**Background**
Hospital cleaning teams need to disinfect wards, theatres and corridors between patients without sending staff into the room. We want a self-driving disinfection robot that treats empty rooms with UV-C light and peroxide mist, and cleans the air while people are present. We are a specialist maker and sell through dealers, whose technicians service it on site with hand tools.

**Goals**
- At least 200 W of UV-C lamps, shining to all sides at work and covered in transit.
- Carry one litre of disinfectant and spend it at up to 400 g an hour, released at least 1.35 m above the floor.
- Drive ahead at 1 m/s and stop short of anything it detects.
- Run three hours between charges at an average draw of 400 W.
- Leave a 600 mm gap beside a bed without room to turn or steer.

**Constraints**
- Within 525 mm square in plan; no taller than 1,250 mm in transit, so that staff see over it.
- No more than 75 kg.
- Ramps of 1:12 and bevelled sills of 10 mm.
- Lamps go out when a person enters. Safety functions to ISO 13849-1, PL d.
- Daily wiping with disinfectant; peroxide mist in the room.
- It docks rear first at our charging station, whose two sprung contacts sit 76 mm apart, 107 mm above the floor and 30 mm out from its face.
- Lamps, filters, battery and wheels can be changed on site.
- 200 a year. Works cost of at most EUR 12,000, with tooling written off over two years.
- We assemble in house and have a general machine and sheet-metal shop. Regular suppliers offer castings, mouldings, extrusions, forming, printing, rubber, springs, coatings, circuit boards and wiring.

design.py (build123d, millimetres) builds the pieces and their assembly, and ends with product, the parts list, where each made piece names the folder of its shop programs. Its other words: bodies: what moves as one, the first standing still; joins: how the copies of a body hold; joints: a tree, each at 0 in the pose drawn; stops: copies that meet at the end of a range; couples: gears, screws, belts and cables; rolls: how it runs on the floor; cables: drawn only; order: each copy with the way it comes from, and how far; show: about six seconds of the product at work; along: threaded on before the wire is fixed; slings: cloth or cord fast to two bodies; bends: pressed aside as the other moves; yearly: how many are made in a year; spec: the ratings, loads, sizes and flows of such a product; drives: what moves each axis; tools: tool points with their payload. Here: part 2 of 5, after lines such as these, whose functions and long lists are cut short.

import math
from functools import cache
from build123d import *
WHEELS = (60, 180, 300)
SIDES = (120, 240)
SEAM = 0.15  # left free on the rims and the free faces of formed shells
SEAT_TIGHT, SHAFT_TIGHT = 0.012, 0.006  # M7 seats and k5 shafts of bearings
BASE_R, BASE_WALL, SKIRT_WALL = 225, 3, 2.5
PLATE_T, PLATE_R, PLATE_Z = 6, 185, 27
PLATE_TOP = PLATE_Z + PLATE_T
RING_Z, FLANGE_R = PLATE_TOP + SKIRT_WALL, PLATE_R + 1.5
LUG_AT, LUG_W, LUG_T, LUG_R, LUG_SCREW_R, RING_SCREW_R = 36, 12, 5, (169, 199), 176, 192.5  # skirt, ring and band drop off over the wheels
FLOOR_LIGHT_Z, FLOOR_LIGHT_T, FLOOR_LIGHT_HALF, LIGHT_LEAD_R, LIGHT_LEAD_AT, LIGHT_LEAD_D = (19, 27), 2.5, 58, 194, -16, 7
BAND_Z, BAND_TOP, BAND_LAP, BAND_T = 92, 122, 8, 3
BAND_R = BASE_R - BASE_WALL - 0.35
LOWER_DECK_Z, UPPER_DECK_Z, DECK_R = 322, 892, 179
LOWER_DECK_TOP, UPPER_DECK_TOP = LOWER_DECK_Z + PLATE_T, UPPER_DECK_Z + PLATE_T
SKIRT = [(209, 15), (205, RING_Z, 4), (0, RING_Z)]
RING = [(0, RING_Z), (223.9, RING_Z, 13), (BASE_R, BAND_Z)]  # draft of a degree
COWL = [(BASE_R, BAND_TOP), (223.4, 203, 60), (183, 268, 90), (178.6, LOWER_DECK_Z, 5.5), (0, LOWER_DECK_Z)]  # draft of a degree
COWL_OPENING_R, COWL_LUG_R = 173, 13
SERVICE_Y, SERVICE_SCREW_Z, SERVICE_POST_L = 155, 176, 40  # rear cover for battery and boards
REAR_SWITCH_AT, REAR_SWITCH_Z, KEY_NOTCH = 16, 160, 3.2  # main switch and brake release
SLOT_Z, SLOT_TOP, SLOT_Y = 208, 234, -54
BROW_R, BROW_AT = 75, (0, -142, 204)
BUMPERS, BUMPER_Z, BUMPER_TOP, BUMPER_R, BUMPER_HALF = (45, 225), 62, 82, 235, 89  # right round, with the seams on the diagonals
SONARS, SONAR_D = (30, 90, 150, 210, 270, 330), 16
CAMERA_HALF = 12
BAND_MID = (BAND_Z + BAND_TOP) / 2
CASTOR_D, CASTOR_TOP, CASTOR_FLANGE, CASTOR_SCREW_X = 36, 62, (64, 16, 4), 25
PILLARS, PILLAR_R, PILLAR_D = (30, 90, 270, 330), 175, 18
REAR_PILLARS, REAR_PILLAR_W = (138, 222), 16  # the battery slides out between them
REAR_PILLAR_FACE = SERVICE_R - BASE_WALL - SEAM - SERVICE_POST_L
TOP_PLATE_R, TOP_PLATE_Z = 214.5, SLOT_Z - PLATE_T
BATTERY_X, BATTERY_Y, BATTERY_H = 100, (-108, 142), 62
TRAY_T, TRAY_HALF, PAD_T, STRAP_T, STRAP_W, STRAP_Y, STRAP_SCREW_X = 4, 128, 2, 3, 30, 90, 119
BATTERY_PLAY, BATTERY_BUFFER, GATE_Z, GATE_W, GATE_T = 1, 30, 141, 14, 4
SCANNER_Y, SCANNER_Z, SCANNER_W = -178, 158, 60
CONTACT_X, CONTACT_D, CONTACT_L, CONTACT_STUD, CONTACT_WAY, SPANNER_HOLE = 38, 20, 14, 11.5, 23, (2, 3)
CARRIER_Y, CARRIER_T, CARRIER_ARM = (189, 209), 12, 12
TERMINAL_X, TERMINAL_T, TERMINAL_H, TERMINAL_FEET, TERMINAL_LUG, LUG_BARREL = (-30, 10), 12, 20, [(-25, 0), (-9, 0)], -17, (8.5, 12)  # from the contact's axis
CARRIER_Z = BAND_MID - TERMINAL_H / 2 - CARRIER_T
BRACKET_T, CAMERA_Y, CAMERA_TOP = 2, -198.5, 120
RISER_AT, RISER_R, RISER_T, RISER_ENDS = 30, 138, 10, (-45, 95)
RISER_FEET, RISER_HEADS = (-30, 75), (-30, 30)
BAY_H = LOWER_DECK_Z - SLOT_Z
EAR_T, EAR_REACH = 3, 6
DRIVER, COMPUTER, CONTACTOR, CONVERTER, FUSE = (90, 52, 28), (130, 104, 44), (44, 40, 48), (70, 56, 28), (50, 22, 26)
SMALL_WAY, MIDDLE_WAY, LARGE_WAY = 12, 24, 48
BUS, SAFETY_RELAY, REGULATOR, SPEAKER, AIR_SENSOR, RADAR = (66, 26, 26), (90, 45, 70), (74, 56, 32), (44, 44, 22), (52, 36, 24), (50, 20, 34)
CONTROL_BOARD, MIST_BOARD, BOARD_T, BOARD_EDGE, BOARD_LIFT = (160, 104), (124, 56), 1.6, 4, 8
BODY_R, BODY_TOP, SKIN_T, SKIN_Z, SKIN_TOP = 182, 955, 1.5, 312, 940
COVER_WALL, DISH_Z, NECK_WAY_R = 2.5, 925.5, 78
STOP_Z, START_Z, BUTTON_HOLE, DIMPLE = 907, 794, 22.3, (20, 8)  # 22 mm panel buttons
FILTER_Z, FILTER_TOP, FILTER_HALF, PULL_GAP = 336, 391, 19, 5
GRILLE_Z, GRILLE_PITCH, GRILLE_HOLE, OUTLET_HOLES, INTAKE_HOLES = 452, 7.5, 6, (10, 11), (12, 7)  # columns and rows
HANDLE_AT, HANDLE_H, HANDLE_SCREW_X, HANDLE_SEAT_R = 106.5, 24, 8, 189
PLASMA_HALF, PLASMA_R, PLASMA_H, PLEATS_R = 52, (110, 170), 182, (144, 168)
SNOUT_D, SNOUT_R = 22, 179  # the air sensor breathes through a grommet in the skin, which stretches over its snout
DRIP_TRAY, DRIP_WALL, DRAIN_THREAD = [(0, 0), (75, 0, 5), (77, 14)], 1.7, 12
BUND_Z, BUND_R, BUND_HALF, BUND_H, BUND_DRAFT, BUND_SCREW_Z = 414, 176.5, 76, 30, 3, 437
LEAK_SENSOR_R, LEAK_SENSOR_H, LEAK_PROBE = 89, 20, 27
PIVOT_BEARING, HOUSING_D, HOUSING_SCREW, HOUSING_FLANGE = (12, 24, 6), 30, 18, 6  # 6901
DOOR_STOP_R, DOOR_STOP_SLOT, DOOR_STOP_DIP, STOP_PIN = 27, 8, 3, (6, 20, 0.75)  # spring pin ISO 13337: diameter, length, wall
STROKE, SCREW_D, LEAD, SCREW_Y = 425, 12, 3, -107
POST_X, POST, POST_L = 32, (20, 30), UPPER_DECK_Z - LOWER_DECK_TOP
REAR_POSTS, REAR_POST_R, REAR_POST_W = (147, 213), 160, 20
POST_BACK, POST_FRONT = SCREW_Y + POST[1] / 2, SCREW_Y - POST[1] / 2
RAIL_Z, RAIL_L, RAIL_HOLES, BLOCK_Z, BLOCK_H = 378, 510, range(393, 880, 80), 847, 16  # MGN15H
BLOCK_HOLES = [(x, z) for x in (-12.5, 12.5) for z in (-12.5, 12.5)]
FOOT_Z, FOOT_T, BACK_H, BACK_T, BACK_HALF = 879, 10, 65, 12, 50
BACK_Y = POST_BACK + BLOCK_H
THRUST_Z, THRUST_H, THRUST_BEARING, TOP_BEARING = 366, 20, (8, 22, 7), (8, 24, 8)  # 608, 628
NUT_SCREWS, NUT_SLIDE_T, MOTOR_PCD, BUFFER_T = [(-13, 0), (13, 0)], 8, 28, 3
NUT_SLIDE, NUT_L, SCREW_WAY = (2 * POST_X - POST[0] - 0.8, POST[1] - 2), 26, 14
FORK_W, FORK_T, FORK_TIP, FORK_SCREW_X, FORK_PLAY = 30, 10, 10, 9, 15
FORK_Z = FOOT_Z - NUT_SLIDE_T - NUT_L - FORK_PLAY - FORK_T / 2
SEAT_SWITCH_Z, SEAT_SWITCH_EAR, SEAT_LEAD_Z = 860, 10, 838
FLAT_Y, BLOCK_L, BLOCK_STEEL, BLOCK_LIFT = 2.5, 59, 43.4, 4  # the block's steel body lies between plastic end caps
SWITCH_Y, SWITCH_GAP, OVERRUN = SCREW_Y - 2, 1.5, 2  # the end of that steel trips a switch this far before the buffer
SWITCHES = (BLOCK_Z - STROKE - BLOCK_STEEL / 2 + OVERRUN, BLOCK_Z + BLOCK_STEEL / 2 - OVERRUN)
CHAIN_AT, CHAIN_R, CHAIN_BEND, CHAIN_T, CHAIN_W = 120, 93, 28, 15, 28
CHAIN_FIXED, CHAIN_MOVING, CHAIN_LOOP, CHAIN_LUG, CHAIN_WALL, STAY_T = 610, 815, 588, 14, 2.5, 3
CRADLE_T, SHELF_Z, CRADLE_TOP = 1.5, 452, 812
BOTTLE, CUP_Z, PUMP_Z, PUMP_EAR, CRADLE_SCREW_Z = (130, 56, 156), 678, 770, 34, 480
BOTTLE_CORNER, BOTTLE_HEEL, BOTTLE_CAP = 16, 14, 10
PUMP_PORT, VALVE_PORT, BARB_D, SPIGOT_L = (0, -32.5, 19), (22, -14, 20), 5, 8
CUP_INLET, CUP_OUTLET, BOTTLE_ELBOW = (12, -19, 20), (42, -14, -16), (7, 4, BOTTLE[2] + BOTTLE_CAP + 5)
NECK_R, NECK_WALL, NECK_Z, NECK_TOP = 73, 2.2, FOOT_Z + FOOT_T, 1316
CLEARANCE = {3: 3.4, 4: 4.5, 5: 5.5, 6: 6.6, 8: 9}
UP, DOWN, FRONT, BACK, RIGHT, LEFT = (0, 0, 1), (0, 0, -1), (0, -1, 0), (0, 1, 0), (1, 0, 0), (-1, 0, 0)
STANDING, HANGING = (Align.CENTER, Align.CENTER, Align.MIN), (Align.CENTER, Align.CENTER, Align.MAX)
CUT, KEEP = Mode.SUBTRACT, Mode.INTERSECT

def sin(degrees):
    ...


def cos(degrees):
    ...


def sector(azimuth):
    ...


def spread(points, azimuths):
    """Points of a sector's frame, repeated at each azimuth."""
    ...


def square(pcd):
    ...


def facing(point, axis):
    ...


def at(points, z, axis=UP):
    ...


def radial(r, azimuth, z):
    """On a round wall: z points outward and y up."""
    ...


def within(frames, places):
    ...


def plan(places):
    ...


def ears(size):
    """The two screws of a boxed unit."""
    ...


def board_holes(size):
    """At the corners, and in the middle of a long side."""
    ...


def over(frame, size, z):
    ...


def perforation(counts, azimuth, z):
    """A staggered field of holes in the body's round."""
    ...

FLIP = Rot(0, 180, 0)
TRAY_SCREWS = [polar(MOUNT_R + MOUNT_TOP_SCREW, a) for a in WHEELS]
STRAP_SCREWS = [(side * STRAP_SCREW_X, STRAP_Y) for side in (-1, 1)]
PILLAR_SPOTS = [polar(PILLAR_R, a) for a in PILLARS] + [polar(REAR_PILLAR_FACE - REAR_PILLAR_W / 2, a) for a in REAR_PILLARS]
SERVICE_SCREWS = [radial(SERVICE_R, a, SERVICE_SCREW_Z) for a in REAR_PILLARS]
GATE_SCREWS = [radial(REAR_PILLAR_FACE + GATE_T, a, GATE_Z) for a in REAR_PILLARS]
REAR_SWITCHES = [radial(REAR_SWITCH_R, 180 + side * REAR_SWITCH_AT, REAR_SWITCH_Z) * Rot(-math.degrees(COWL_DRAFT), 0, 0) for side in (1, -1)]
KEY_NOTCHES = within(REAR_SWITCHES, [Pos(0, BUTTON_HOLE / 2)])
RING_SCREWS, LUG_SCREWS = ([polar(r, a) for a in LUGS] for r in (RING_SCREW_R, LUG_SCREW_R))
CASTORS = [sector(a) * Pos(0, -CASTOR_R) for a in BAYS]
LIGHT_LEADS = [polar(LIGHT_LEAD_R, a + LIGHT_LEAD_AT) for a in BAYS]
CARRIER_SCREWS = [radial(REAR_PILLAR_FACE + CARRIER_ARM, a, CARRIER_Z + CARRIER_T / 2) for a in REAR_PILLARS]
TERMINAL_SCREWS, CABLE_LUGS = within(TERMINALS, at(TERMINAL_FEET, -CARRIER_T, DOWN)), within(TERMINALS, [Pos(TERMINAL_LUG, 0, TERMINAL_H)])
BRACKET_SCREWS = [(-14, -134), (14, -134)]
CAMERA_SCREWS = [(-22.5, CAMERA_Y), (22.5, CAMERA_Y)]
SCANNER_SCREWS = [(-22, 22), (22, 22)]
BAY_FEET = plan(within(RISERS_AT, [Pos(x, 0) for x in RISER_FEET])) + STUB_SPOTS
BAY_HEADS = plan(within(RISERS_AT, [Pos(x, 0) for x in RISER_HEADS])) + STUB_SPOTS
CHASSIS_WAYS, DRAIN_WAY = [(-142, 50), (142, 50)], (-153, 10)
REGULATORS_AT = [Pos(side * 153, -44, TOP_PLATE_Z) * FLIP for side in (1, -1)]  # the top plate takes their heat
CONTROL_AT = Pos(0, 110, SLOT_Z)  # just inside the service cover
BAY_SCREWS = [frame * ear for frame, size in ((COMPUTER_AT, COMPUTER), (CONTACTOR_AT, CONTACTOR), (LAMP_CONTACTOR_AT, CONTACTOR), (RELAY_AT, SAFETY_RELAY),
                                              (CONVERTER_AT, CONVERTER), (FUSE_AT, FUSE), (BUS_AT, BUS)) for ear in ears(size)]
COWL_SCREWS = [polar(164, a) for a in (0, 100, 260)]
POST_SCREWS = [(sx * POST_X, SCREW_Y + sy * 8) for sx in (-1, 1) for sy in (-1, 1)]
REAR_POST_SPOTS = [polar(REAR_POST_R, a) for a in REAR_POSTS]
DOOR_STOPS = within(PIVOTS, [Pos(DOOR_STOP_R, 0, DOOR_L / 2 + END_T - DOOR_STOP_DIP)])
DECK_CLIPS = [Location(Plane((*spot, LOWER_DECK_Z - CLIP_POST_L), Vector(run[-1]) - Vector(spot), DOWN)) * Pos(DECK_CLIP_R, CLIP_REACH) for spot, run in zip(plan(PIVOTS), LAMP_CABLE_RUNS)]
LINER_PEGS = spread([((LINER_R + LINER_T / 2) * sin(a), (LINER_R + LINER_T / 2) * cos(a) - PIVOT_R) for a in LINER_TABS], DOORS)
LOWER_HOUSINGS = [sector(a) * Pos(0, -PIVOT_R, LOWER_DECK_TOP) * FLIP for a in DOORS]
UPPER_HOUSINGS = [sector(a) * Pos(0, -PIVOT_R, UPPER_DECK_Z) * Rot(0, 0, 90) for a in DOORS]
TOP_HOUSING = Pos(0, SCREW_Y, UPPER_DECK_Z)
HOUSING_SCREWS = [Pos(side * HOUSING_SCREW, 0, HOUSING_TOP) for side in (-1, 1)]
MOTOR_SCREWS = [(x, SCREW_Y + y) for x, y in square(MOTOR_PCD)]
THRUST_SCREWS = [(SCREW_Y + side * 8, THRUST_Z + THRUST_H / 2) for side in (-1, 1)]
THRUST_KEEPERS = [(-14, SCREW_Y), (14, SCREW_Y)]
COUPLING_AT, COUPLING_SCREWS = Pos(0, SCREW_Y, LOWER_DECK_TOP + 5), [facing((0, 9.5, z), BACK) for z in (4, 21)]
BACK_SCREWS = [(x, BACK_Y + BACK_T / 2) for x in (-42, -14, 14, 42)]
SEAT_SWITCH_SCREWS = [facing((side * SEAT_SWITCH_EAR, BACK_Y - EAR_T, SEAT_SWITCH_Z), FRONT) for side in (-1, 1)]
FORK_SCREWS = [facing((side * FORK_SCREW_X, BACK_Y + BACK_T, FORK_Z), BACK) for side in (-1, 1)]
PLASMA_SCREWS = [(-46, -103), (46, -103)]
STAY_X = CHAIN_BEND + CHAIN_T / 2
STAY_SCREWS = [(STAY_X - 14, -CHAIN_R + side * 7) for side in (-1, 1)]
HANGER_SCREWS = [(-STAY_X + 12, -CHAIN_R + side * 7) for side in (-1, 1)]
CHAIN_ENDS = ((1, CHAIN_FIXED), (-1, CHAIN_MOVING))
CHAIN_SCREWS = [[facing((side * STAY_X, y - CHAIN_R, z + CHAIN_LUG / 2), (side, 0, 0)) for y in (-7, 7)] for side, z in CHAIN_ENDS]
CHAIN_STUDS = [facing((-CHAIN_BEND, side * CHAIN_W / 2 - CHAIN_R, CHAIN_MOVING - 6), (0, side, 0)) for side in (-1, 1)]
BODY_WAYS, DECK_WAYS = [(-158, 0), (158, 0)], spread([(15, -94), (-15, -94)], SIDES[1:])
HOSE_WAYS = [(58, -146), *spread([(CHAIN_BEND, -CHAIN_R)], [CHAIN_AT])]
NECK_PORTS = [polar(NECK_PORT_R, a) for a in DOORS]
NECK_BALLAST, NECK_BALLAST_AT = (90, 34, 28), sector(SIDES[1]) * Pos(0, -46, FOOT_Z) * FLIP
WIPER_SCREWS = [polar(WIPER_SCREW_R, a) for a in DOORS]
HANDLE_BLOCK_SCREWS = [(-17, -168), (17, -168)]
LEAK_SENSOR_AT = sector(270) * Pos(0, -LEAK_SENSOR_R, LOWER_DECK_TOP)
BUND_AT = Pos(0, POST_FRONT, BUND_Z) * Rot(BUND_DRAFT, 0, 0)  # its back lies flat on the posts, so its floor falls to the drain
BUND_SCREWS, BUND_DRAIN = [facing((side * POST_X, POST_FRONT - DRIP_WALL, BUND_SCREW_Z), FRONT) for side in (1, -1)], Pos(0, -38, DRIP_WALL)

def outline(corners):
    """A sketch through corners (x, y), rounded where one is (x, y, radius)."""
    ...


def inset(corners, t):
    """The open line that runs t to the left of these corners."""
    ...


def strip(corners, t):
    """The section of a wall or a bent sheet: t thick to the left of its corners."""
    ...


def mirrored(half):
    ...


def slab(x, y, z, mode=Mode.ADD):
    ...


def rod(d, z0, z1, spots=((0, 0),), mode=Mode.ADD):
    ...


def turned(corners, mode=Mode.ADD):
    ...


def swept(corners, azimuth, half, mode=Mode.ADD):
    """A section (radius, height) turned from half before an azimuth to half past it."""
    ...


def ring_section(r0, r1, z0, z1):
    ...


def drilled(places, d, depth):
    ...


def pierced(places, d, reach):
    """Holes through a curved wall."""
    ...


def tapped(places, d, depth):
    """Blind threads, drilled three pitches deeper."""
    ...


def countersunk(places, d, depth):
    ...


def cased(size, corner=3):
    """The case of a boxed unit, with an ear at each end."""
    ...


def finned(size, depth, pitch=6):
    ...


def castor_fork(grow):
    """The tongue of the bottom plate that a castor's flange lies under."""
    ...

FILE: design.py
@cache
def make_ring_lug():
    """Stays on the skirt, and is screwed to the bottom plate from below."""
    (near, far), step, low = LUG_R, PLATE_R + 0.5, PLATE_Z - LUG_T
    with BuildPart() as part:
        extrude(Plane.YZ * outline([(-near, low, 1), (-far, low, 2), (-far, PLATE_TOP, 1), (-step, PLATE_TOP), (-step, PLATE_Z), (-near, PLATE_Z)]), LUG_W / 2, both=True)
        drilled([Pos(0, -RING_SCREW_R, PLATE_TOP)], 4, PLATE_T + LUG_T)
        drilled([Pos(0, -LUG_SCREW_R, PLATE_Z)], CLEARANCE[4], LUG_T)
    return part.part


@cache
def make_top_plate():
    """Its front is the floor of the scanner's slot."""
    with BuildPart() as part:
        rod(2 * TOP_PLATE_R, 0, PLATE_T)
        countersunk(at(PILLAR_SPOTS, PLATE_T), 6, PLATE_T)
        for spots, d in (([(0, SCANNER_Y)], 54), (CHASSIS_WAYS, LARGE_WAY), ([DRAIN_WAY], SMALL_WAY), (BAY_FEET, CLEARANCE[6]),
                         (BRACKET_SCREWS + plan(BAY_SCREWS + within(REGULATORS_AT, ears(REGULATOR))), 4), (plan(over(CONTROL_AT, CONTROL_BOARD, 0)), 3)):
            drilled(at(spots, PLATE_T), d, PLATE_T)
    return part.part


def pillar(length):
    with BuildPart() as part:
        rod(PILLAR_D, 0, length)
        chamfer(part.edges().filter_by(GeomType.CIRCLE), 0.5)
        tapped([Pos(0, 0, length), FLIP], 6, 16)
    return part.part


@cache
def make_pillar():
    return pillar(TOP_PLATE_Z - PLATE_TOP)


@cache
def make_rear_pillar():
    length = TOP_PLATE_Z - PLATE_TOP
    with BuildPart() as part:
        Box(REAR_PILLAR_W, REAR_PILLAR_W, length, align=STANDING)
        tapped([Pos(0, 0, length), FLIP], 6, 15.5)
        tapped([facing((0, -REAR_PILLAR_W / 2, z - PLATE_TOP), FRONT) for z in (CARRIER_Z + CARRIER_T / 2, GATE_Z, SERVICE_SCREW_Z)], 4, 10)
    return part.part


@cache
def make_short_pillar():
    return pillar(BAY_H)


@cache
def make_riser():
    """Carries the body, and is the dark back wall of the scanner's slot."""
    near, far = RISER_ENDS
    with BuildPart() as part:
        extrude(Plane.XZ * outline([(near, 0), (far, 0), (far, BAY_H - 30, 5), (44, BAY_H - 30, 6), (44, BAY_H), (near, BAY_H)]), RISER_T / 2, both=True)
        tapped(at([(x, 0) for x in RISER_FEET], 0, DOWN) + at([(x, 0) for x in RISER_HEADS], BAY_H), 6, 16)
    return part.part


@cache
def make_battery_tray():
    front, back, strap = BATTERY_Y[0] - PAD_T, BATTERY_Y[1] - 4, STRAP_Y + STRAP_W / 2 + 3
    with BuildPart() as part:
        extrude(Plane.YZ * strip([(front - TRAY_T, BATTERY_BUFFER + 12), (front - TRAY_T, 0, 2 * TRAY_T), (0, 0)], TRAY_T), 60, both=True)
        extrude(outline(mirrored([(92, front + 12, 6), (TRAY_HALF, -56, 6), (TRAY_HALF, strap, 6), (96, strap, 6), (96, back, 6)])), TRAY_T)
        rod(120, 0, TRAY_T, [(0, 10)], CUT)
        countersunk(at(TRAY_SCREWS, TRAY_T), 4, TRAY_T)
        drilled(at(STRAP_SCREWS, TRAY_T), 4, TRAY_T)
    return part.part


@cache
def make_battery_pad():
    with BuildPart() as part:
        extrude(outline(mirrored([(90, BATTERY_Y[0] + 11, 6), (90, BATTERY_Y[1] - 6, 6)])), PAD_T)
    return part.part


@cache
def make_battery_strap():
    """A fixed hoop, through which the battery slides in from behind."""
    x = BATTERY_X + BATTERY_PLAY
    with BuildPart() as part:
        extrude(Plane.XZ * strip(mirrored([(-TRAY_HALF, 0), (-x, 0, 2 * STRAP_T), (-x, PAD_T + BATTERY_H + BATTERY_PLAY, STRAP_T)]), STRAP_T), STRAP_W / 2, both=True)
        drilled(at([(sx, 0) for sx, _ in STRAP_SCREWS], STRAP_T), CLEARANCE[4], STRAP_T)
    return part.part


def yoke(face, y, radius):
    """A line along both rear pillars, at the distance face from the middle, and across between them at y."""
    azimuth = REAR_PILLARS[0]
    knee = (face + y * cos(azimuth)) / sin(azimuth)
    tip = spread([(-REAR_PILLAR_W / 2, -face)], [azimuth])[0]
    return mirrored([(-tip[0], tip[1]), (-knee, y, radius)])


@cache
def make_battery_gate():
    """Screwed across the rear pillars, it presses the battery onto its buffers."""
    with BuildPart() as part:
        extrude(Pos(0, 0, GATE_Z) * strip(yoke(REAR_PILLAR_FACE, BATTERY_Y[1], GATE_T), GATE_T), GATE_W / 2, both=True)
        drilled(GATE_SCREWS, CLEARANCE[4], GATE_T)
    return part.part


@cache
def make_contact_carrier():
    """Insulates the two charging terminals, and leads the dock's push round the rear wheel into the pillars."""
    with BuildPart() as part:
        extrude(Pos(0, 0, CARRIER_Z) * outline(yoke(REAR_PILLAR_FACE, CARRIER_Y[0], 6) + yoke(REAR_PILLAR_FACE + CARRIER_ARM, CARRIER_Y[1], 16)[::-1]), CARRIER_T)
        drilled(CARRIER_SCREWS, CLEARANCE[4], CARRIER_ARM)
        drilled(TERMINAL_SCREWS, CLEARANCE[4], CARRIER_T)
    return part.part


@cache
def make_contact_terminal():
    """The contact's shoulder and the cable's lug are each screwed down on its bare metal."""
    with BuildPart() as part:
        slab(TERMINAL_X, (-TERMINAL_T / 2, TERMINAL_T / 2), (0, TERMINAL_H))
        pierced([facing((0, 0, TERMINAL_H / 2), BACK)], 8, TERMINAL_T)
        tapped(at(TERMINAL_FEET, 0, DOWN), 4, 10)
        tapped([Pos(TERMINAL_LUG, 0, TERMINAL_H)], 5, 11)
    return part.part


@cache
def make_cable_lug():
    x, high = LUG_BARREL
    with BuildPart() as part:
        rod(10, 0, 1)
        slab((0, x), (-2.5, 2.5), (0, 1))
        rod(6, 0, high, [(x, 0)])
        drilled([Pos(x, 0, high)], 4.2, high - 3)
        rod(5.3, 0, 1, mode=CUT)
    return part.part


@cache
def make_battery_buffer():
    """Squeezed by a third, it presses with 60 N."""
    with BuildPart() as part:
        Box(BATTERY_BUFFER, BATTERY_BUFFER, PAD_T, align=STANDING)
    return part.part


@cache
def make_battery():
    with BuildPart() as part:
        slab((-BATTERY_X, BATTERY_X), BATTERY_Y, (0, BATTERY_H))
        fillet(part.edges(), 5)
        slab((-44, 44), (BATTERY_Y[1], BATTERY_Y[1] + 10), (16, 40))  # plug
    return part.part


@cache
def make_sensor_bracket():
    web = SCANNER_Y + SCANNER_W / 2
    with BuildPart() as part:
        extrude(Plane.YZ * strip([(-124, TOP_PLATE_Z), (web, TOP_PLATE_Z, 4), (web, CAMERA_TOP + BRACKET_T, 2), (-208, CAMERA_TOP + BRACKET_T)], BRACKET_T), 30, both=True)
        drilled(at(BRACKET_SCREWS, TOP_PLATE_Z), CLEARANCE[4], BRACKET_T)
        drilled(at(CAMERA_SCREWS, CAMERA_TOP + BRACKET_T), CLEARANCE[3], BRACKET_T)
        drilled([facing((x, web, SCANNER_Z + z), FRONT) for x, z in SCANNER_SCREWS], CLEARANCE[3], BRACKET_T)
    return part.part


@cache
def make_scanner():
    """270-degree laser scanner, 60 x 60 x 86, with M3 holes in its back."""
    half = SCANNER_W / 2
    with BuildPart() as part:
        slab((-half, half), (-half, half), (0, 43))
        fillet(part.edges().filter_by(Axis.Z), 4)
        turned([(0, 43), (25, 43), (24.5, 52), (20, 86, 4), (0, 86)])
        drilled([facing((x, half, z), BACK) for x, z in SCANNER_SCREWS], 3, 6)
    return part.part


@cache
def make_depth_camera():
    with BuildPart() as part:
        with BuildSketch(Plane.XZ):
            with Locations((0, -12.5)):
                RectangleRounded(90, 25, 10)
        extrude(amount=12.5, both=True)
        drilled([facing((x, -12.5, -12.5), FRONT) for x in (-32, -14, 4, 32)], 9, 1)
        drilled(at([(x, 0) for x, _ in CAMERA_SCREWS], 0), 3, 6)
    return part.part


@cache
def make_wheel_driver():
    with BuildPart() as part:
        cased(DRIVER)
        finned(DRIVER, 5)
        slab((-32, 32), (DRIVER[1] / 2, DRIVER[1] / 2 + 5), (6, 22))
    return part.part


@cache
def make_computer():
    with BuildPart() as part:
        cased(COMPUTER, 5)
        finned(COMPUTER, 9)
        for x in (-45, -20, 5, 30):
            slab((x, x + 16), (-COMPUTER[1] / 2, 3 - COMPUTER[1] / 2), (16, 30), CUT)
    return part.part


@cache
def make_contactor():
    with BuildPart() as part:
        cased(CONTACTOR, 12)
        rod(8, CONTACTOR[2], CONTACTOR[2] + 8, [(-11, 0), (11, 0)])
    return part.part


@cache
def make_safety_relay():
    with BuildPart() as part:
        cased(SAFETY_RELAY, 1)
        drilled(at([(x, y) for x in (-38, -28, 28, 38) for y in range(-15, 16, 5)], SAFETY_RELAY[2]), 3.5, 1)
    return part.part


@cache
def make_converter():
    with BuildPart() as part:
        cased(CONVERTER)
        finned(CONVERTER, 6)
    return part.part


@cache
def make_regulator():
    with BuildPart() as part:
        cased(REGULATOR)
        finned(REGULATOR, 6)
    return part.part


@cache
def make_fuse_holder():
    with BuildPart() as part:
        cased(FUSE)
        rod(8, FUSE[2], FUSE[2] + 6, [(-15, 0), (15, 0)])
    return part.part


@cache
def make_bus_block():
    with BuildPart() as part:
        cased(BUS)
        with Locations((0, 0, BUS[2])):
            with GridLocations(10, 12, 6, 2):
                Cylinder(3.5, 1, align=HANGING, mode=CUT)
    return part.part


@cache
def make_speaker():
    with BuildPart() as part:
        cased(SPEAKER, 14)
        turned([(0, 0), (17, 0), (6, 7), (0, 6)], CUT)
    return part.part


def board(size):
    with BuildPart() as part:
        with BuildSketch():
            Rectangle(*size)
        extrude(amount=BOARD_T)
        drilled(at(board_holes(size), BOARD_T), 3.2, BOARD_T)
    return part.part


@cache
def make_control_board():
    return board(CONTROL_BOARD)


@cache
def make_mist_board():
    return board(MIST_BOARD)


# ---------------------------------------------------------------- base shells

def filled(corners, t=0, run_on=10):
    """The section of the solid inside a shell's outer face, closed along the axis; t within it, it runs on past the rims."""
    past = lambda end, near: tuple(Vector(end) + (Vector(end) - Vector(near[:2])).normalized() * run_on * bool(end[0]))[:2]
    line = inset([past(*corners[:2]), *corners[1:-1], past(*corners[:-3:-1])], t) if t else corners
    line = [(0 if abs(c[0]) < 1e-6 else c[0], *c[1:]) for c in line]
    return ([(0, line[0][1])] if line[0][0] else []) + line + ([(0, line[-1][1])] if line[-1][0] else [])


def shell_section(corners, t):
    """The section of a formed shell, with its rims square to the axis."""
    inner = inset(corners, t)
    for k in (0, -1):
        if corners[k][0]:
            inner[k] = (inner[k][0], corners[k][1])
    return corners + inner[::-1]


@cache
def chassis_opening():
    """What the skirt's and the ring's flanges leave free for the chassis, the wheels and the castors."""
    with BuildSketch() as sketch:
        Circle(FLANGE_R)
        with Locations(*[sector(a) * Pos(0, -168) for a in WHEELS]):
            RectangleRounded(132, 41, 4)
        with Locations(*CASTORS):
            add(castor_fork(FLANGE_R - PLATE_R))
            Circle(CASTOR_D / 2 + 1)
    return sketch.sketch


@cache
def make_skirt():
    with BuildPart() as part:
        turned(shell_section(SKIRT, SKIRT_WALL))
        extrude(chassis_opening(), BAND_Z, mode=CUT)
        drilled(at(RING_SCREWS, RING_Z), CLEARANCE[4], SKIRT_WALL)
        drilled(at(LIGHT_LEADS, RING_Z), LIGHT_LEAD_D, SKIRT_WALL)
    return part.part


@cache
def make_bumper_ring():
    with BuildPart() as part:
        turned(shell_section(RING, BASE_WALL))
        extrude(chassis_opening(), BAND_Z, mode=CUT)
        drilled(at(RING_SCREWS, RING_Z + BASE_WALL), CLEARANCE[4], BASE_WALL)
        drilled(at(LIGHT_LEADS, RING_Z + BASE_WALL), LIGHT_LEAD_D, BASE_WALL)
        pierced([radial(BASE_R, a + 30, (BUMPER_Z + BUMPER_TOP) / 2) for a in (0, 180)], 6.5, 6)
    return part.part


@cache
def make_bumper():
    """Rubber safety edge round half of the base, with its switch strip inside."""
    ring_r = lambda z: BASE_R - (BASE_R - RING[1][0]) * (BAND_Z - z) / (BAND_Z - RING_Z)
    with BuildPart() as part:
        swept([(ring_r(BUMPER_Z), BUMPER_Z), (BUMPER_R, BUMPER_Z, 4), (BUMPER_R, BUMPER_TOP, 4), (ring_r(BUMPER_TOP), BUMPER_TOP)], 0, BUMPER_HALF)
    return part.part


@cache
def make_sensor_band():
    with BuildPart() as part:
        turned(ring_section(BAND_R - BAND_T, BAND_R, BAND_Z - BAND_LAP, BAND_TOP + BAND_LAP))
        swept(ring_section(BAND_R - 5, BAND_R + 2, BAND_MID - 8, BAND_MID + 8), 0, CAMERA_HALF, CUT)
        pierced([radial(BAND_R, a, BAND_MID) for a in SONARS], SONAR_D, 6)
        pierced([radial(BAND_R, 180 + side * math.degrees(math.asin(CONTACT_X / (BAND_R - BAND_T / 2))), BAND_MID) for side in (-1, 1)], CONTACT_WAY, 6)
    return part.part


@cache
def make_sonar():
    with BuildPart() as part:
        turned([(0, -20), (6, -20), (6, -10), (SONAR_D / 2 - 0.1, -8), (SONAR_D / 2 - 0.1, 0), (10, 0), (10, 1.5, 1), (0, 1.5)])
    return part.part


@cache
def make_charging_contact():
    """Screwed into its terminal with a pin spanner, through the band and clear of it."""
    r = CONTACT_D / 2
    with BuildPart() as part:
        turned([(0, -CONTACT_STUD), (3.3, -CONTACT_STUD), (4, 0.7 - CONTACT_STUD), (4, 0), (r, 0), (r, CONTACT_L - 1), (r - 1, CONTACT_L), (0, CONTACT_L)])
        drilled(at([(-6.5, 0), (6.5, 0)], CONTACT_L), *SPANNER_HOLE)
    return part.part


@cache
def make_floor_light():
    """On the skirt's inner face, shining down."""
    (r0, z0), (r1, z1, _), _ = inset(SKIRT, SKIRT_WALL)
    back = [(r0 + (r1 - r0) * (z - z0) / (z1 - z0), z) for z in FLOOR_LIGHT_Z]
    with BuildPart() as part:
        swept(back + inset(back, FLOOR_LIGHT_T)[::-1], 0, FLOOR_LIGHT_HALF)
    return part.part


@cache
def cowl_form(t=0):
    """The solid within the cowl's outer face, or t inside it, with the brow over the scanner."""
    with BuildPart() as part:
        with Locations(BROW_AT):
            Sphere(BROW_R - t, rotation=(0, 0, 90))
        slab((-100, 100), (-250, 0), (SLOT_Z, LOWER_DECK_Z - 20), KEEP)
        turned(filled(COWL, t))
    return part.part


@cache
def cowl_opening():
    with BuildSketch() as sketch:
        Circle(COWL_OPENING_R)
        with Locations(*COWL_SCREWS):
            Circle(COWL_LUG_R, mode=CUT)
        fillet(sketch.vertices().filter_by(lambda v: abs(math.hypot(v.X, v.Y) - COWL_OPENING_R) < 0.01 and abs(v.Y) > 1), 4)
    return sketch.sketch


@cache
def make_cowl():
    with BuildPart() as part:
        add(cowl_form())
        add(cowl_form(BASE_WALL), mode=CUT)
        extrude(Pos(0, 0, LOWER_DECK_Z - BASE_WALL - 1) * cowl_opening(), 10, mode=CUT)
        slab((-BASE_R, BASE_R), (-BASE_R, SLOT_Y), (SLOT_Z, SLOT_TOP), CUT)
        slab((-BASE_R, BASE_R), (SERVICE_Y, BASE_R + 1), (BAND_Z, LOWER_DECK_TOP), CUT)
        drilled(at(COWL_SCREWS, LOWER_DECK_Z), 6.1, BASE_WALL)
    return part.part


@cache
def make_service_cover():
    """Behind it are the battery, the fuses and the control board's plugs."""
    with BuildPart() as part:
        add(cowl_form())
        add(cowl_form(BASE_WALL), mode=CUT)
        slab((-BASE_R, BASE_R), (SERVICE_Y + 3 * SEAM, BASE_R + 1), (BAND_Z, SKIN_Z - 3 * SEAM), KEEP)
        pierced(SERVICE_SCREWS, CLEARANCE[4], 5)
        pierced(REAR_SWITCHES, BUTTON_HOLE, 6)
        pierced(KEY_NOTCHES, KEY_NOTCH, 6)
    return part.part


# ---------------------------------------------------------------- frame and lift

def deck_holes(housings):
    """What both decks have: seats for the pivot housings, and holes for the posts, the liners' tabs and the harness."""
    for spots, d in ((plan(housings), HOUSING_D + 0.2), (plan(within(housings, HOUSING_SCREWS)), 4), (POST_SCREWS, CLEARANCE[5]),
                     (REAR_POST_SPOTS, CLEARANCE[6]), (LINER_PEGS, 6.4), (BODY_WAYS, MIDDLE_WAY)):
        drilled(at(spots, PLATE_T), d, PLATE_T)

@cache
def make_lower_deck():
    with BuildPart() as part:
        rod(2 * DECK_R, 0, PLATE_T)
        deck_holes(LOWER_HOUSINGS)
        countersunk(at(BAY_HEADS, PLATE_T), 6, PLATE_T)
        for spots, d in (([(0, 0)], DRAIN_THREAD + 0.5), (DECK_WAYS, MIDDLE_WAY), ([(0, SCREW_Y)], 16.2), (MOTOR_SCREWS, CLEARANCE[3]), (COWL_SCREWS, CLEARANCE[4]),
                         (spread(PLASMA_SCREWS, SIDES) + plan([LEAK_SENSOR_AT, *DECK_CLIPS]), 4), (spread(STAY_SCREWS, [CHAIN_AT]), 3)):
            drilled(at(spots, PLATE_T), d, PLATE_T)
    return part.part


@cache
def make_upper_deck():
    with BuildPart() as part:
        rod(2 * DECK_R, 0, PLATE_T)
        rod(2 * NECK_WAY_R, 0, PLATE_T, mode=CUT)
        extrude(outline(mirrored([(24, -DECK_R - 5), (24, -132, 6)])), PLATE_T, mode=CUT)
        deck_holes(UPPER_HOUSINGS + [TOP_HOUSING])
        for spots, d in ((WIPER_SCREWS, 4), (spread(HANDLE_BLOCK_SCREWS, (HANDLE_AT, -HANDLE_AT)), 5), (HOSE_WAYS, MIDDLE_WAY), (plan(DOOR_STOPS), STOP_PIN[0])):
            drilled(at(spots, PLATE_T), d, PLATE_T)
    return part.part


@cache
def make_rail_post():
    w, deep, base = POST[0] / 2, POST[1] / 2, LOWER_DECK_TOP
    ends = [(0, y - SCREW_Y) for _, y in POST_SCREWS[:2]]
    with BuildPart() as part:
        slab((-w, w), (-deep, deep), (0, POST_L))
        tapped(at(ends, 0, DOWN) + at(ends, POST_L), 5, 12)
        tapped([facing((0, deep, z - base), BACK) for z in RAIL_HOLES], 3, 8)
        tapped([facing((0, -deep, z - base), FRONT) for z in (BUND_SCREW_Z, CRADLE_SCREW_Z, CUP_Z + 26, PUMP_Z - PUMP_EAR, PUMP_Z + PUMP_EAR)], 4, 10)
        tapped([facing((w, SWITCH_Y - SCREW_Y, z - base), RIGHT) for z in SWITCHES], 3, 7)
        drilled([facing((w, y - SCREW_Y, z - base), RIGHT) for y, z in THRUST_SCREWS], CLEARANCE[5], POST[0])
    return part.part


@cache
def make_rear_post():
    with BuildPart() as part:
        Box(REAR_POST_W, REAR_POST_W, POST_L, align=STANDING)
        tapped([Pos(0, 0, POST_L), FLIP], 6, 16)
    return part.part


@cache
def make_rail():
    with BuildPart() as part:
        extrude(outline(mirrored([(7.5, 0), (7.5, 5.5), (6.3, 6.7), (7.5, 7.9), (7.5, 10)])), RAIL_L)
        seats = [facing((0, 10, z - RAIL_Z), BACK) for z in RAIL_HOLES]
        drilled(seats, 3.5, 10)
        drilled(seats, 6, 4.5)
    return part.part


@cache
def make_rail_block():
    with BuildPart() as part:
        extrude(outline(mirrored([(7.55, 10.05), (7.55, 7.85), (6.4, 6.7), (7.55, 5.55), (7.55, BLOCK_LIFT), (16, BLOCK_LIFT), (16, BLOCK_H)])), BLOCK_L / 2, both=True)
        drilled([facing((x, BLOCK_H, z), BACK) for x, z in BLOCK_HOLES], 3, 5)
    return part.part


@cache
def make_thrust_block():
    """Holds the screw's pair of bearings, and is the lift's lower stop."""
    half, seat, deep = POST_X - POST[0] / 2, (THRUST_BEARING[1] - SEAT_TIGHT) / 2, 2 * THRUST_BEARING[2]
    with BuildPart() as part:
        slab((-half, half), (POST_FRONT - SCREW_Y, BACK_Y + BACK_T - SCREW_Y), (0, THRUST_H))
        turned([(0, 0), (THRUST_BEARING[1] / 2 - 2, 0), (THRUST_BEARING[1] / 2 - 2, THRUST_H - deep), (seat, THRUST_H - deep), (seat, THRUST_H - 0.4), (seat + 0.4, THRUST_H), (0, THRUST_H)], CUT)
        tapped([facing((side * half, y - SCREW_Y, z - THRUST_Z), (side, 0, 0)) for side in (-1, 1) for y, z in THRUST_SCREWS], 5, 7)
        tapped(at([(x, y - SCREW_Y) for x, y in THRUST_KEEPERS], THRUST_H), 4, 8)
    return part.part


@cache
def make_lead_screw():
    """Tr12x3, with journals of 8, an M8 end for the lock nut and a drive end of 6; the thread is drawn plain."""
    seat = THRUST_Z + THRUST_H
    with BuildPart() as part:
        for d, z0, z1 in ((6, 346, THRUST_Z), (8, THRUST_Z, seat), (SCREW_D, seat, UPPER_DECK_Z - 3), (7.98, UPPER_DECK_Z - 3, UPPER_DECK_TOP + 1)):
            rod(d, z0, z1)
        slab((-3, 3), (FLAT_Y, 3), (346, 359), CUT)
    return part.part


@cache
def make_lift_nut():
    with BuildPart() as part:
        with BuildSketch():
            SlotOverall(36, 20)
        extrude(amount=-5)
        rod(18, -NUT_L, -5)
        rod(SCREW_D, -NUT_L, 0, mode=CUT)
        drilled(at(NUT_SCREWS, 0), CLEARANCE[3], 5)
    return part.part


@cache
def make_nut_slide():
    """Runs between the posts and keeps the nut from turning. The carriage only rests on it, so the neck sinks by its own weight."""
    with BuildPart() as part:
        with BuildSketch():
            RectangleRounded(*NUT_SLIDE, 2)
        extrude(amount=NUT_SLIDE_T)
        rod(13, 0, NUT_SLIDE_T, mode=CUT)
        drilled(at(NUT_SCREWS, NUT_SLIDE_T), 3, NUT_SLIDE_T)
    return part.part


@cache
def make_nut_fork():
    """Reaches from the carriage under the nut. The neck can be lifted off a finger by its play, but not pulled out and dropped."""
    screw = SCREW_Y - BACK_Y
    with BuildPart() as part:
        with BuildSketch():
            add(outline(mirrored([(FORK_W / 2, 0), (FORK_W / 2, screw - FORK_TIP, 3)])))
            with Locations((0, screw - FORK_TIP / 2)):
                SlotCenterToCenter(FORK_TIP, SCREW_WAY, rotation=90, mode=CUT)
        extrude(amount=FORK_T / 2, both=True)
        tapped([facing((x, 0, 0), BACK) for x, _ in plan(FORK_SCREWS)], 5, 15)
    return part.part


@cache
def make_lift_motor():
    with BuildPart() as part:
        turned([(3.05, 3), (8, 3), (8, 0), (21, 0), (21, -32), (19.5, -32), (19.5, -84), (17, -84), (17, -96, 3), (0, -96), (0, -12), (3.05, -12)])
        drilled(at(square(MOTOR_PCD), 0), 3, 6)
    return part.part


@cache
def make_lift_motor_shaft():
    with BuildPart() as part:
        rod(6, -11.9, 22)
        slab((-3, 3), (FLAT_Y, 3), (10, 22), CUT)
    return part.part


@cache
def make_coupling():
    with BuildPart() as part:
        turned([(3, 0), (9.5, 0), (9.5, 8), (8, 8), (8, 17), (9.5, 17), (9.5, 25), (3, 25)])
        drilled(COUPLING_SCREWS, 4, 8)
    return part.part


@cache
def make_limit_switch():
    with BuildPart() as part:
        slab((0, 6), (-7, POST_BACK + BLOCK_LIFT - SWITCH_GAP - SWITCH_Y), (-6, 6))
        drilled([facing((6, 0, 0), RIGHT)], CLEARANCE[3], 6)
    return part.part


@cache
def make_seat_switch():
    """The nut slide holds its roller in. If the neck meets something on its way down, the slide leaves it, and the lift stops within 5."""
    slide = SCREW_Y + NUT_SLIDE[1] / 2
    with BuildPart() as part:
        slab((-6, 6), (slide + 3, BACK_Y), (SEAT_SWITCH_Z - 5, FOOT_Z - 0.5))
        slab((-SEAT_SWITCH_EAR - 4, SEAT_SWITCH_EAR + 4), (BACK_Y - EAR_T, BACK_Y), (SEAT_SWITCH_Z - 4, SEAT_SWITCH_Z + 4))
        with Locations(facing((0, slide + 2.5, FOOT_Z - 3), RIGHT)):
            Cylinder(2.5, 3)
        drilled(SEAT_SWITCH_SCREWS, CLEARANCE[3], EAR_T)
    return part.part


@cache
def make_carriage_foot():
    arm = [(-STAY_X - 4, -30), (-STAY_X - 4, -CHAIN_R - 14, 4), (-STAY_X + 22, -CHAIN_R - 14, 4), (-STAY_X + 22, -30)]
    with BuildPart() as part:
        rod(2 * NECK_R, 0, FOOT_T)
        extrude(outline(mirrored([(BACK_HALF, -30), (BACK_HALF, BACK_Y, 3), (19, BACK_Y, 4), (19, POST_FRONT + 2, 5)])), FOOT_T)
        extrude(sector(CHAIN_AT) * outline(arm), FOOT_T)
        for spots, d in (([(0, 0)], 52), ([(0, SCREW_Y)], SCREW_WAY), (NECK_PORTS, CLEARANCE[6]), (plan(within([NECK_BALLAST_AT], ears(NECK_BALLAST))), 4),
                         (spread(HANGER_SCREWS, [CHAIN_AT]), 3)):
            drilled(at(spots, FOOT_T), d, FOOT_T)
        countersunk(at(BACK_SCREWS, FOOT_T), 5, FOOT_T)
    return part.part


@cache
def make_carriage_back():
    with BuildPart() as part:
        slab((-BACK_HALF, BACK_HALF), (0, BACK_T), (-BACK_H, 0))
        drilled([facing((side * POST_X + x, BACK_T, BLOCK_Z - FOOT_Z + z), BACK) for side in (-1, 1) for x, z in BLOCK_HOLES], CLEARANCE[3], BACK_T)
        tapped(at([(x, y - BACK_Y) for x, y in BACK_SCREWS], 0), 5, 12)
        tapped([facing((x, 0, SEAT_SWITCH_Z - FOOT_Z), FRONT) for x, _ in plan(SEAT_SWITCH_SCREWS)], 3, 7)
        drilled([facing((0, BACK_T, SEAT_LEAD_Z - FOOT_Z), BACK)], 7, BACK_T)
        drilled([facing((x, BACK_T, FORK_Z - FOOT_Z), BACK) for x, _ in plan(FORK_SCREWS)], CLEARANCE[5], BACK_T)
    return part.part


def chain_bracket(end):
    side, z = CHAIN_ENDS[end]
    slab((side * (STAY_X - CHAIN_WALL), side * STAY_X), (-CHAIN_R - CHAIN_W / 2, -CHAIN_R + CHAIN_W / 2), (z, z + CHAIN_LUG))
    drilled(CHAIN_SCREWS[end], CLEARANCE[3], CHAIN_WALL)


@cache
def make_energy_chain():
    """Drawn in its sector's frame, with the bracket of its fixed end."""
    with BuildPart() as part:
        for t, w, mode in ((CHAIN_T, CHAIN_W, Mode.ADD), (CHAIN_T - 2 * CHAIN_WALL, CHAIN_W - 2 * CHAIN_WALL, CUT)):
            r = CHAIN_BEND + t / 2
            path = [(-r, CHAIN_MOVING), (-r, CHAIN_LOOP - r, r - 0.1), (r, CHAIN_LOOP - r, r - 0.1), (r, CHAIN_FIXED)]
            extrude(Plane.XZ.offset(CHAIN_R) * strip(path, t), w / 2, both=True, mode=mode)
        for z in range(CHAIN_LOOP + 6, CHAIN_MOVING - 12, 20):
            slab((-STAY_X, CHAIN_T - STAY_X), (-CHAIN_R - 11.5, -CHAIN_R + 11.5), (z, z + 10), CUT)
        chain_bracket(0)
        drilled(CHAIN_STUDS, 6.1, CHAIN_WALL)
    return part.part


@cache
def make_chain_end():
    """Its two studs snap into the last link."""
    with BuildPart() as part:
        chain_bracket(1)
        for side in (-1, 1):
            slab((-STAY_X, CHAIN_T - STAY_X), [side * (CHAIN_W / 2 + t) - CHAIN_R for t in (0, 1.5)], (CHAIN_MOVING - 12, CHAIN_MOVING + CHAIN_LUG))
        with Locations(*CHAIN_STUDS):
            Cylinder(3, 0.8, align=HANGING)
    return part.part


@cache
def make_chain_stay():
    top = CHAIN_FIXED + CHAIN_LUG
    with BuildPart() as part:
        extrude(Plane.XZ.offset(CHAIN_R) * strip([(STAY_X - 22, LOWER_DECK_TOP), (STAY_X + STAY_T, LOWER_DECK_TOP, 2 * STAY_T), (STAY_X + STAY_T, top)], STAY_T), CHAIN_W / 2, both=True)
        drilled(at(STAY_SCREWS, LOWER_DECK_TOP + STAY_T), CLEARANCE[3], STAY_T)
        pierced(CHAIN_SCREWS[0], 3, STAY_T)
    return part.part


@cache
def make_chain_hanger():
    x = -STAY_X - STAY_T
    with BuildPart() as part:
        extrude(Plane.XZ.offset(CHAIN_R) * strip([(-STAY_X + 20, FOOT_Z), (x, FOOT_Z, 2 * STAY_T), (x, CHAIN_MOVING)], STAY_T), CHAIN_W / 2, both=True)
        drilled(at(HANGER_SCREWS, FOOT_Z), CLEARANCE[3], STAY_T)
        pierced(CHAIN_SCREWS[1], 3, STAY_T)
    return part.part


# ---------------------------------------------------------------- liquid and air

@cache
def make_cradle():
    """Carries the bottle, and shields the lift from drips."""
    heights = (CRADLE_SCREW_Z, CUP_Z + 26, PUMP_Z - PUMP_EAR, PUMP_Z + PUMP_EAR)
    with BuildPart() as part:
        extrude(Plane.YZ * strip([(-166, SHELF_Z - CRADLE_T), (POST_FRONT, SHELF_Z - CRADLE_T, 3.5), (POST_FRONT, CRADLE_TOP)], CRADLE_T), 56, both=True)
        drilled([facing((side * POST_X, POST_FRONT, z), BACK) for side in (-1, 1) for z in heights], CLEARANCE[4], CRADLE_T)
    return part.part


@cache
def make_drip_tray():
    """Catches what runs down in the neck and round it, and what the bund sends."""
    with BuildPart() as part:
        turned(shell_section(DRIP_TRAY, DRIP_WALL))
        rod(DRAIN_THREAD + 0.5, 0, DRIP_WALL, mode=CUT)
    return part.part


def bund_plan(grow):
    with BuildSketch() as sketch:
        with Locations((0, -POST_FRONT)):
            Circle(BUND_R + grow)
        add(outline(ring_section(-BUND_HALF - grow, BUND_HALF + grow, -BUND_R, grow)), mode=KEEP)
        fillet(sketch.vertices(), 8 + grow)
    return sketch.sketch


@cache
def bund_form(t=0):
    """The solid within the bund's outer face, or t inside it; it runs on past the rim."""
    with BuildPart() as part:
        loft([Pos(0, 0, z) * bund_plan((z * sin(BUND_DRAFT) - t) / cos(BUND_DRAFT)) for z in (t, BUND_H + 10 + t)], ruled=True)
        fillet(part.faces().sort_by(Axis.Z)[0].edges(), 5 - t)
    return part.part


@cache
def make_bund():
    """Hangs under the cradle from the posts to the skin, and catches what pumps, cup, couplings and bottle let go."""
    with BuildPart() as part:
        add(bund_form())
        add(bund_form(DRIP_WALL), mode=CUT)
        rod(2 * BUND_R, 0, BUND_H, mode=KEEP)
        drilled([BUND_DRAIN], DRAIN_THREAD + 0.5, DRIP_WALL)
        pierced(within([BUND_AT.inverse()], BUND_SCREWS), CLEARANCE[4], 3)
    return part.part


@cache
def make_leak_sensor():
    """Its bracket reaches over the drip tray's rim, and holds the probe half a millimetre off the floor."""
    with BuildPart() as part:
        slab((-6, 6), (-5, 9), (0, EAR_T))
        slab((-6, 6), (6, 9), (0, LEAK_SENSOR_H))
        slab((-6, 6), (6, LEAK_PROBE), (LEAK_SENSOR_H - EAR_T, LEAK_SENSOR_H))
        rod(12, DRIP_WALL + 0.5, LEAK_SENSOR_H, [(0, LEAK_PROBE)])
        rod(CLEARANCE[4], 0, EAR_T, mode=CUT)
    return part.part


@cache
def make_drain():
    r = DRAIN_THREAD / 2
    with BuildPart() as part:
        turned([(4, 1), (9, 1), (10, 0), (r, 0), (r, -14), (BARB_D / 2, -14), (BARB_D / 2, -14 - SPIGOT_L), (1.5, -14 - SPIGOT_L), (1.5, -3)])
    return part.part


def spigot(place, bore_in):
    """A barb that stands on a place, bored so far in; drawn plain."""
    with Locations(place):
        Cylinder(BARB_D / 2, SPIGOT_L, align=STANDING)
    drilled([place * Pos(0, 0, SPIGOT_L)], 3, SPIGOT_L + bore_in)


@cache
def make_bottle():
    """What runs down its outside follows the round heel inward, and drips off over the bund."""
    (w, deep, high), (x, y, z), cap = BOTTLE, BOTTLE_ELBOW, BOTTLE[2] + BOTTLE_CAP
    with BuildPart() as part:
        for t, mode in ((0, Mode.ADD), (1.2, CUT)):
            with BuildPart(mode=mode) as form:
                with BuildSketch(Plane.XY.offset(t)):
                    RectangleRounded(w - 2 * t, deep - 2 * t, BOTTLE_CORNER - t)
                extrude(amount=high - 2 * t)
                fillet(form.faces().sort_by(Axis.Z)[0].edges(), BOTTLE_HEEL - t)
        rod(34, high, cap, [(0, y)])
        rod(26, high - 1.2, cap - 2, [(0, y)], CUT)
        rod(5, 4, cap - 2, [(-x, y)])  # dip tube
        for side in (-1, 1):
            slab((side * (x - 4), side * (x + 4)), (y - 4, y + 4), (cap, z + 4))  # the elbow of a quick coupling
            spigot(facing((side * (x + 4), y, z), (side, 0, 0)), 5)
        rod(2.8, 4, z, [(-x, y), (x, y)], CUT)
    return part.part


@cache
def make_recovery_cup():
    with BuildPart() as part:
        slab((-42, 42), (-24, 0), (-20, 20))
        slab((-40.5, 40.5), (-22.5, -1.5), (-18.5, 18.5), CUT)
        slab((-42, 42), (-2.5, 0), (20, 32))
        spigot(Pos(CUP_INLET), 2)
        spigot(facing(CUP_OUTLET, RIGHT), 2)
        rod(9, 13, 20, [VALVE_PORT[:2]])
        drilled([Pos(VALVE_PORT)], BARB_D - 0.04, 7)
        drilled([facing((side * POST_X, 0, 26), BACK) for side in (-1, 1)], CLEARANCE[4], 2.5)
    return part.part


@cache
def make_pump():
    with BuildPart() as part:
        slab((-7, 7), (-2.5, 0), (-PUMP_EAR - 6, PUMP_EAR + 6))
        slab((-19, 19), (-22, 0), (-27, 27))
        with Locations(facing((0, -22, 0), FRONT)):
            Cylinder(19, 18, align=STANDING)
        drilled([facing((0, 0, side * PUMP_EAR), BACK) for side in (-1, 1)], CLEARANCE[4], 2.5)
        drilled([Pos(PUMP_PORT), FLIP * Pos(PUMP_PORT)], BARB_D - 0.04, 8)
    return part.part


def fitting(top, branch_z, reach, bore_top):
    """A stem with a branch toward +x; the barbs are drawn plain."""
    tip = facing((reach, 0, branch_z), RIGHT)
    rod(BARB_D, -7, top)
    with Locations(tip):
        Cylinder(BARB_D / 2, reach, align=HANGING)
    drilled([tip], 3, reach)
    rod(3, -7, bore_top, mode=CUT)


@cache
def make_hose_connector():
    with BuildPart() as part:
        turned([(1.5, -7), (BARB_D / 2, -7), (BARB_D / 2, 0), (3.5, 0), (3.5, 2), (BARB_D / 2, 2), (BARB_D / 2, 9), (1.5, 9)])
    return part.part


@cache
def make_hose_tee():
    with BuildPart() as part:
        rod(7, 0, 14)
        fitting(22, 9, 11, 22)
    return part.part


@cache
def make_vent_valve():
    """Lets air in while the head is drained, and no liquid out."""
    with BuildPart() as part:
        rod(9, 0, 14)
        with Locations(facing((0, 0, 7), LEFT)):
            Cylinder(4, 10, align=STANDING)
        rod(BARB_D, -7, 22)
        rod(3, -7, 22, mode=CUT)
    return part.part


@cache
def make_relief_valve():
    with BuildPart() as part:
        rod(10, 0, 26)
        fitting(26, 20, 11, 23)
    return part.part


FILTER_SLOT = (FILTER_Z + 2 - LOWER_DECK_TOP, FILTER_TOP - 2 - LOWER_DECK_TOP)


@cache
def make_plasma_module():
    """Air comes in through the filter, rises behind it through the field and leaves by the fan behind the grille."""
    inner, outer = PLASMA_R
    with BuildPart() as part:
        slab((-PLASMA_HALF, PLASMA_HALF), (-outer, -inner), (0, PLASMA_H))
        slab((-PLASMA_HALF + 3, PLASMA_HALF - 3), (-outer, -inner - 3), FILTER_SLOT, CUT)
        slab((-PLASMA_HALF + 2, PLASMA_HALF - 2), (-inner - 22, -inner - 12), (FILTER_SLOT[0] + 19, FILTER_SLOT[0] + 31), CUT)
        slab((-PLASMA_HALF + 6, PLASMA_HALF - 6), (2 - PLEATS_R[0], -inner - 3), (FILTER_SLOT[1], PLASMA_H - 16), CUT)
        slab((-PLASMA_HALF + 6, PLASMA_HALF - 6), (-outer + 8, -inner - 3), (FILTER_SLOT[1] + 8, PLASMA_H - 16), CUT)
        drilled([facing((0, -outer, GRILLE_Z - LOWER_DECK_TOP), FRONT)], 76, 8)
        for x, y in PLASMA_SCREWS:
            slab((x - 6, x + 6), (-inner, y + 6), (0, EAR_T))
        drilled(at(PLASMA_SCREWS, EAR_T), CLEARANCE[4], EAR_T)
        drilled(at([(x, -sum(PLASMA_R) / 2) for x, _ in plan(ears(AIR_SENSOR))], PLASMA_H), 4, 8)
    return part.part


@cache
def make_air_duct():
    """Leads the fan's air to the grille, and keeps it from the intake."""
    with BuildPart() as part:
        with BuildSketch(Plane.XZ.offset(PLASMA_R[1])):
            RectangleRounded(84, 84, 6)
            RectangleRounded(78, 78, 3, mode=CUT)
        extrude(amount=BODY_R - PLASMA_R[1])
        rod(2 * (BODY_R - SKIN_T - 1), -50, 50, mode=KEEP)
    return part.part


@cache
def make_filter():
    """Cassette with a catch on each thin side wall; its pleats are bonded to it all round, so that no air passes beside them."""
    half, back, wall, face = PLASMA_HALF - 3.3, -PLASMA_R[0] - 4, 1.5, BODY_R - SKIN_T - 0.1
    low, high = FILTER_SLOT[0], FILTER_SLOT[1] - 0.4
    folds = [((half - 1) * k / 9, -PLEATS_R[k % 2]) for k in range(-9, 10)]
    with BuildPart() as part:
        slab((-half, half), (-BODY_R, back), (low, high))
        rod(2 * face, low, high, mode=KEEP)
        swept(ring_section(face - wall, face, low, high), 0, FILTER_HALF - 1)
        slab((wall - half, half - wall), (-BODY_R, back), (low + wall, high - wall), CUT)
        slab((wall - half, half - wall), (2 - PLEATS_R[0], back), (low + wall, high), CUT)
        extrude(Pos(0, 0, low + wall) * outline(folds + [(x, y - 3) for x, y in folds[::-1]]), high - low - 2 * wall)
        for side in (-1, 1):
            extrude(Pos(0, 0, low + 20) * outline([(side * half, back - 9), (side * (half + 0.8), back - 17.3), (side * half, back - 18)]), 10)
    return part.part


@cache
def make_filter_front():
    with BuildPart() as part:
        swept(ring_section(BODY_R - SKIN_T, BODY_R, FILTER_Z, FILTER_TOP), 0, FILTER_HALF)
        pierced(perforation(INTAKE_HOLES, 0, (FILTER_Z + FILTER_TOP) / 2), GRILLE_HOLE, 4)
    return part.part


@cache
def make_air_sensor():
    """Its fan draws the room's air in by one bore of the snout, and blows it out by the other."""
    tip = facing((0, sum(PLASMA_R) / 2 - SNOUT_R, AIR_SENSOR[2] / 2), FRONT)
    with BuildPart() as part:
        cased(AIR_SENSOR)
        with Locations(tip):
            Cylinder(SNOUT_D / 2, -tip.position.Y, align=HANGING)
        chamfer(part.edges().sort_by(Axis.Y)[0], 1)
        drilled([Pos(side * 4.5, 0) * tip for side in (-1, 1)], 7, -tip.position.Y)
    return part.part
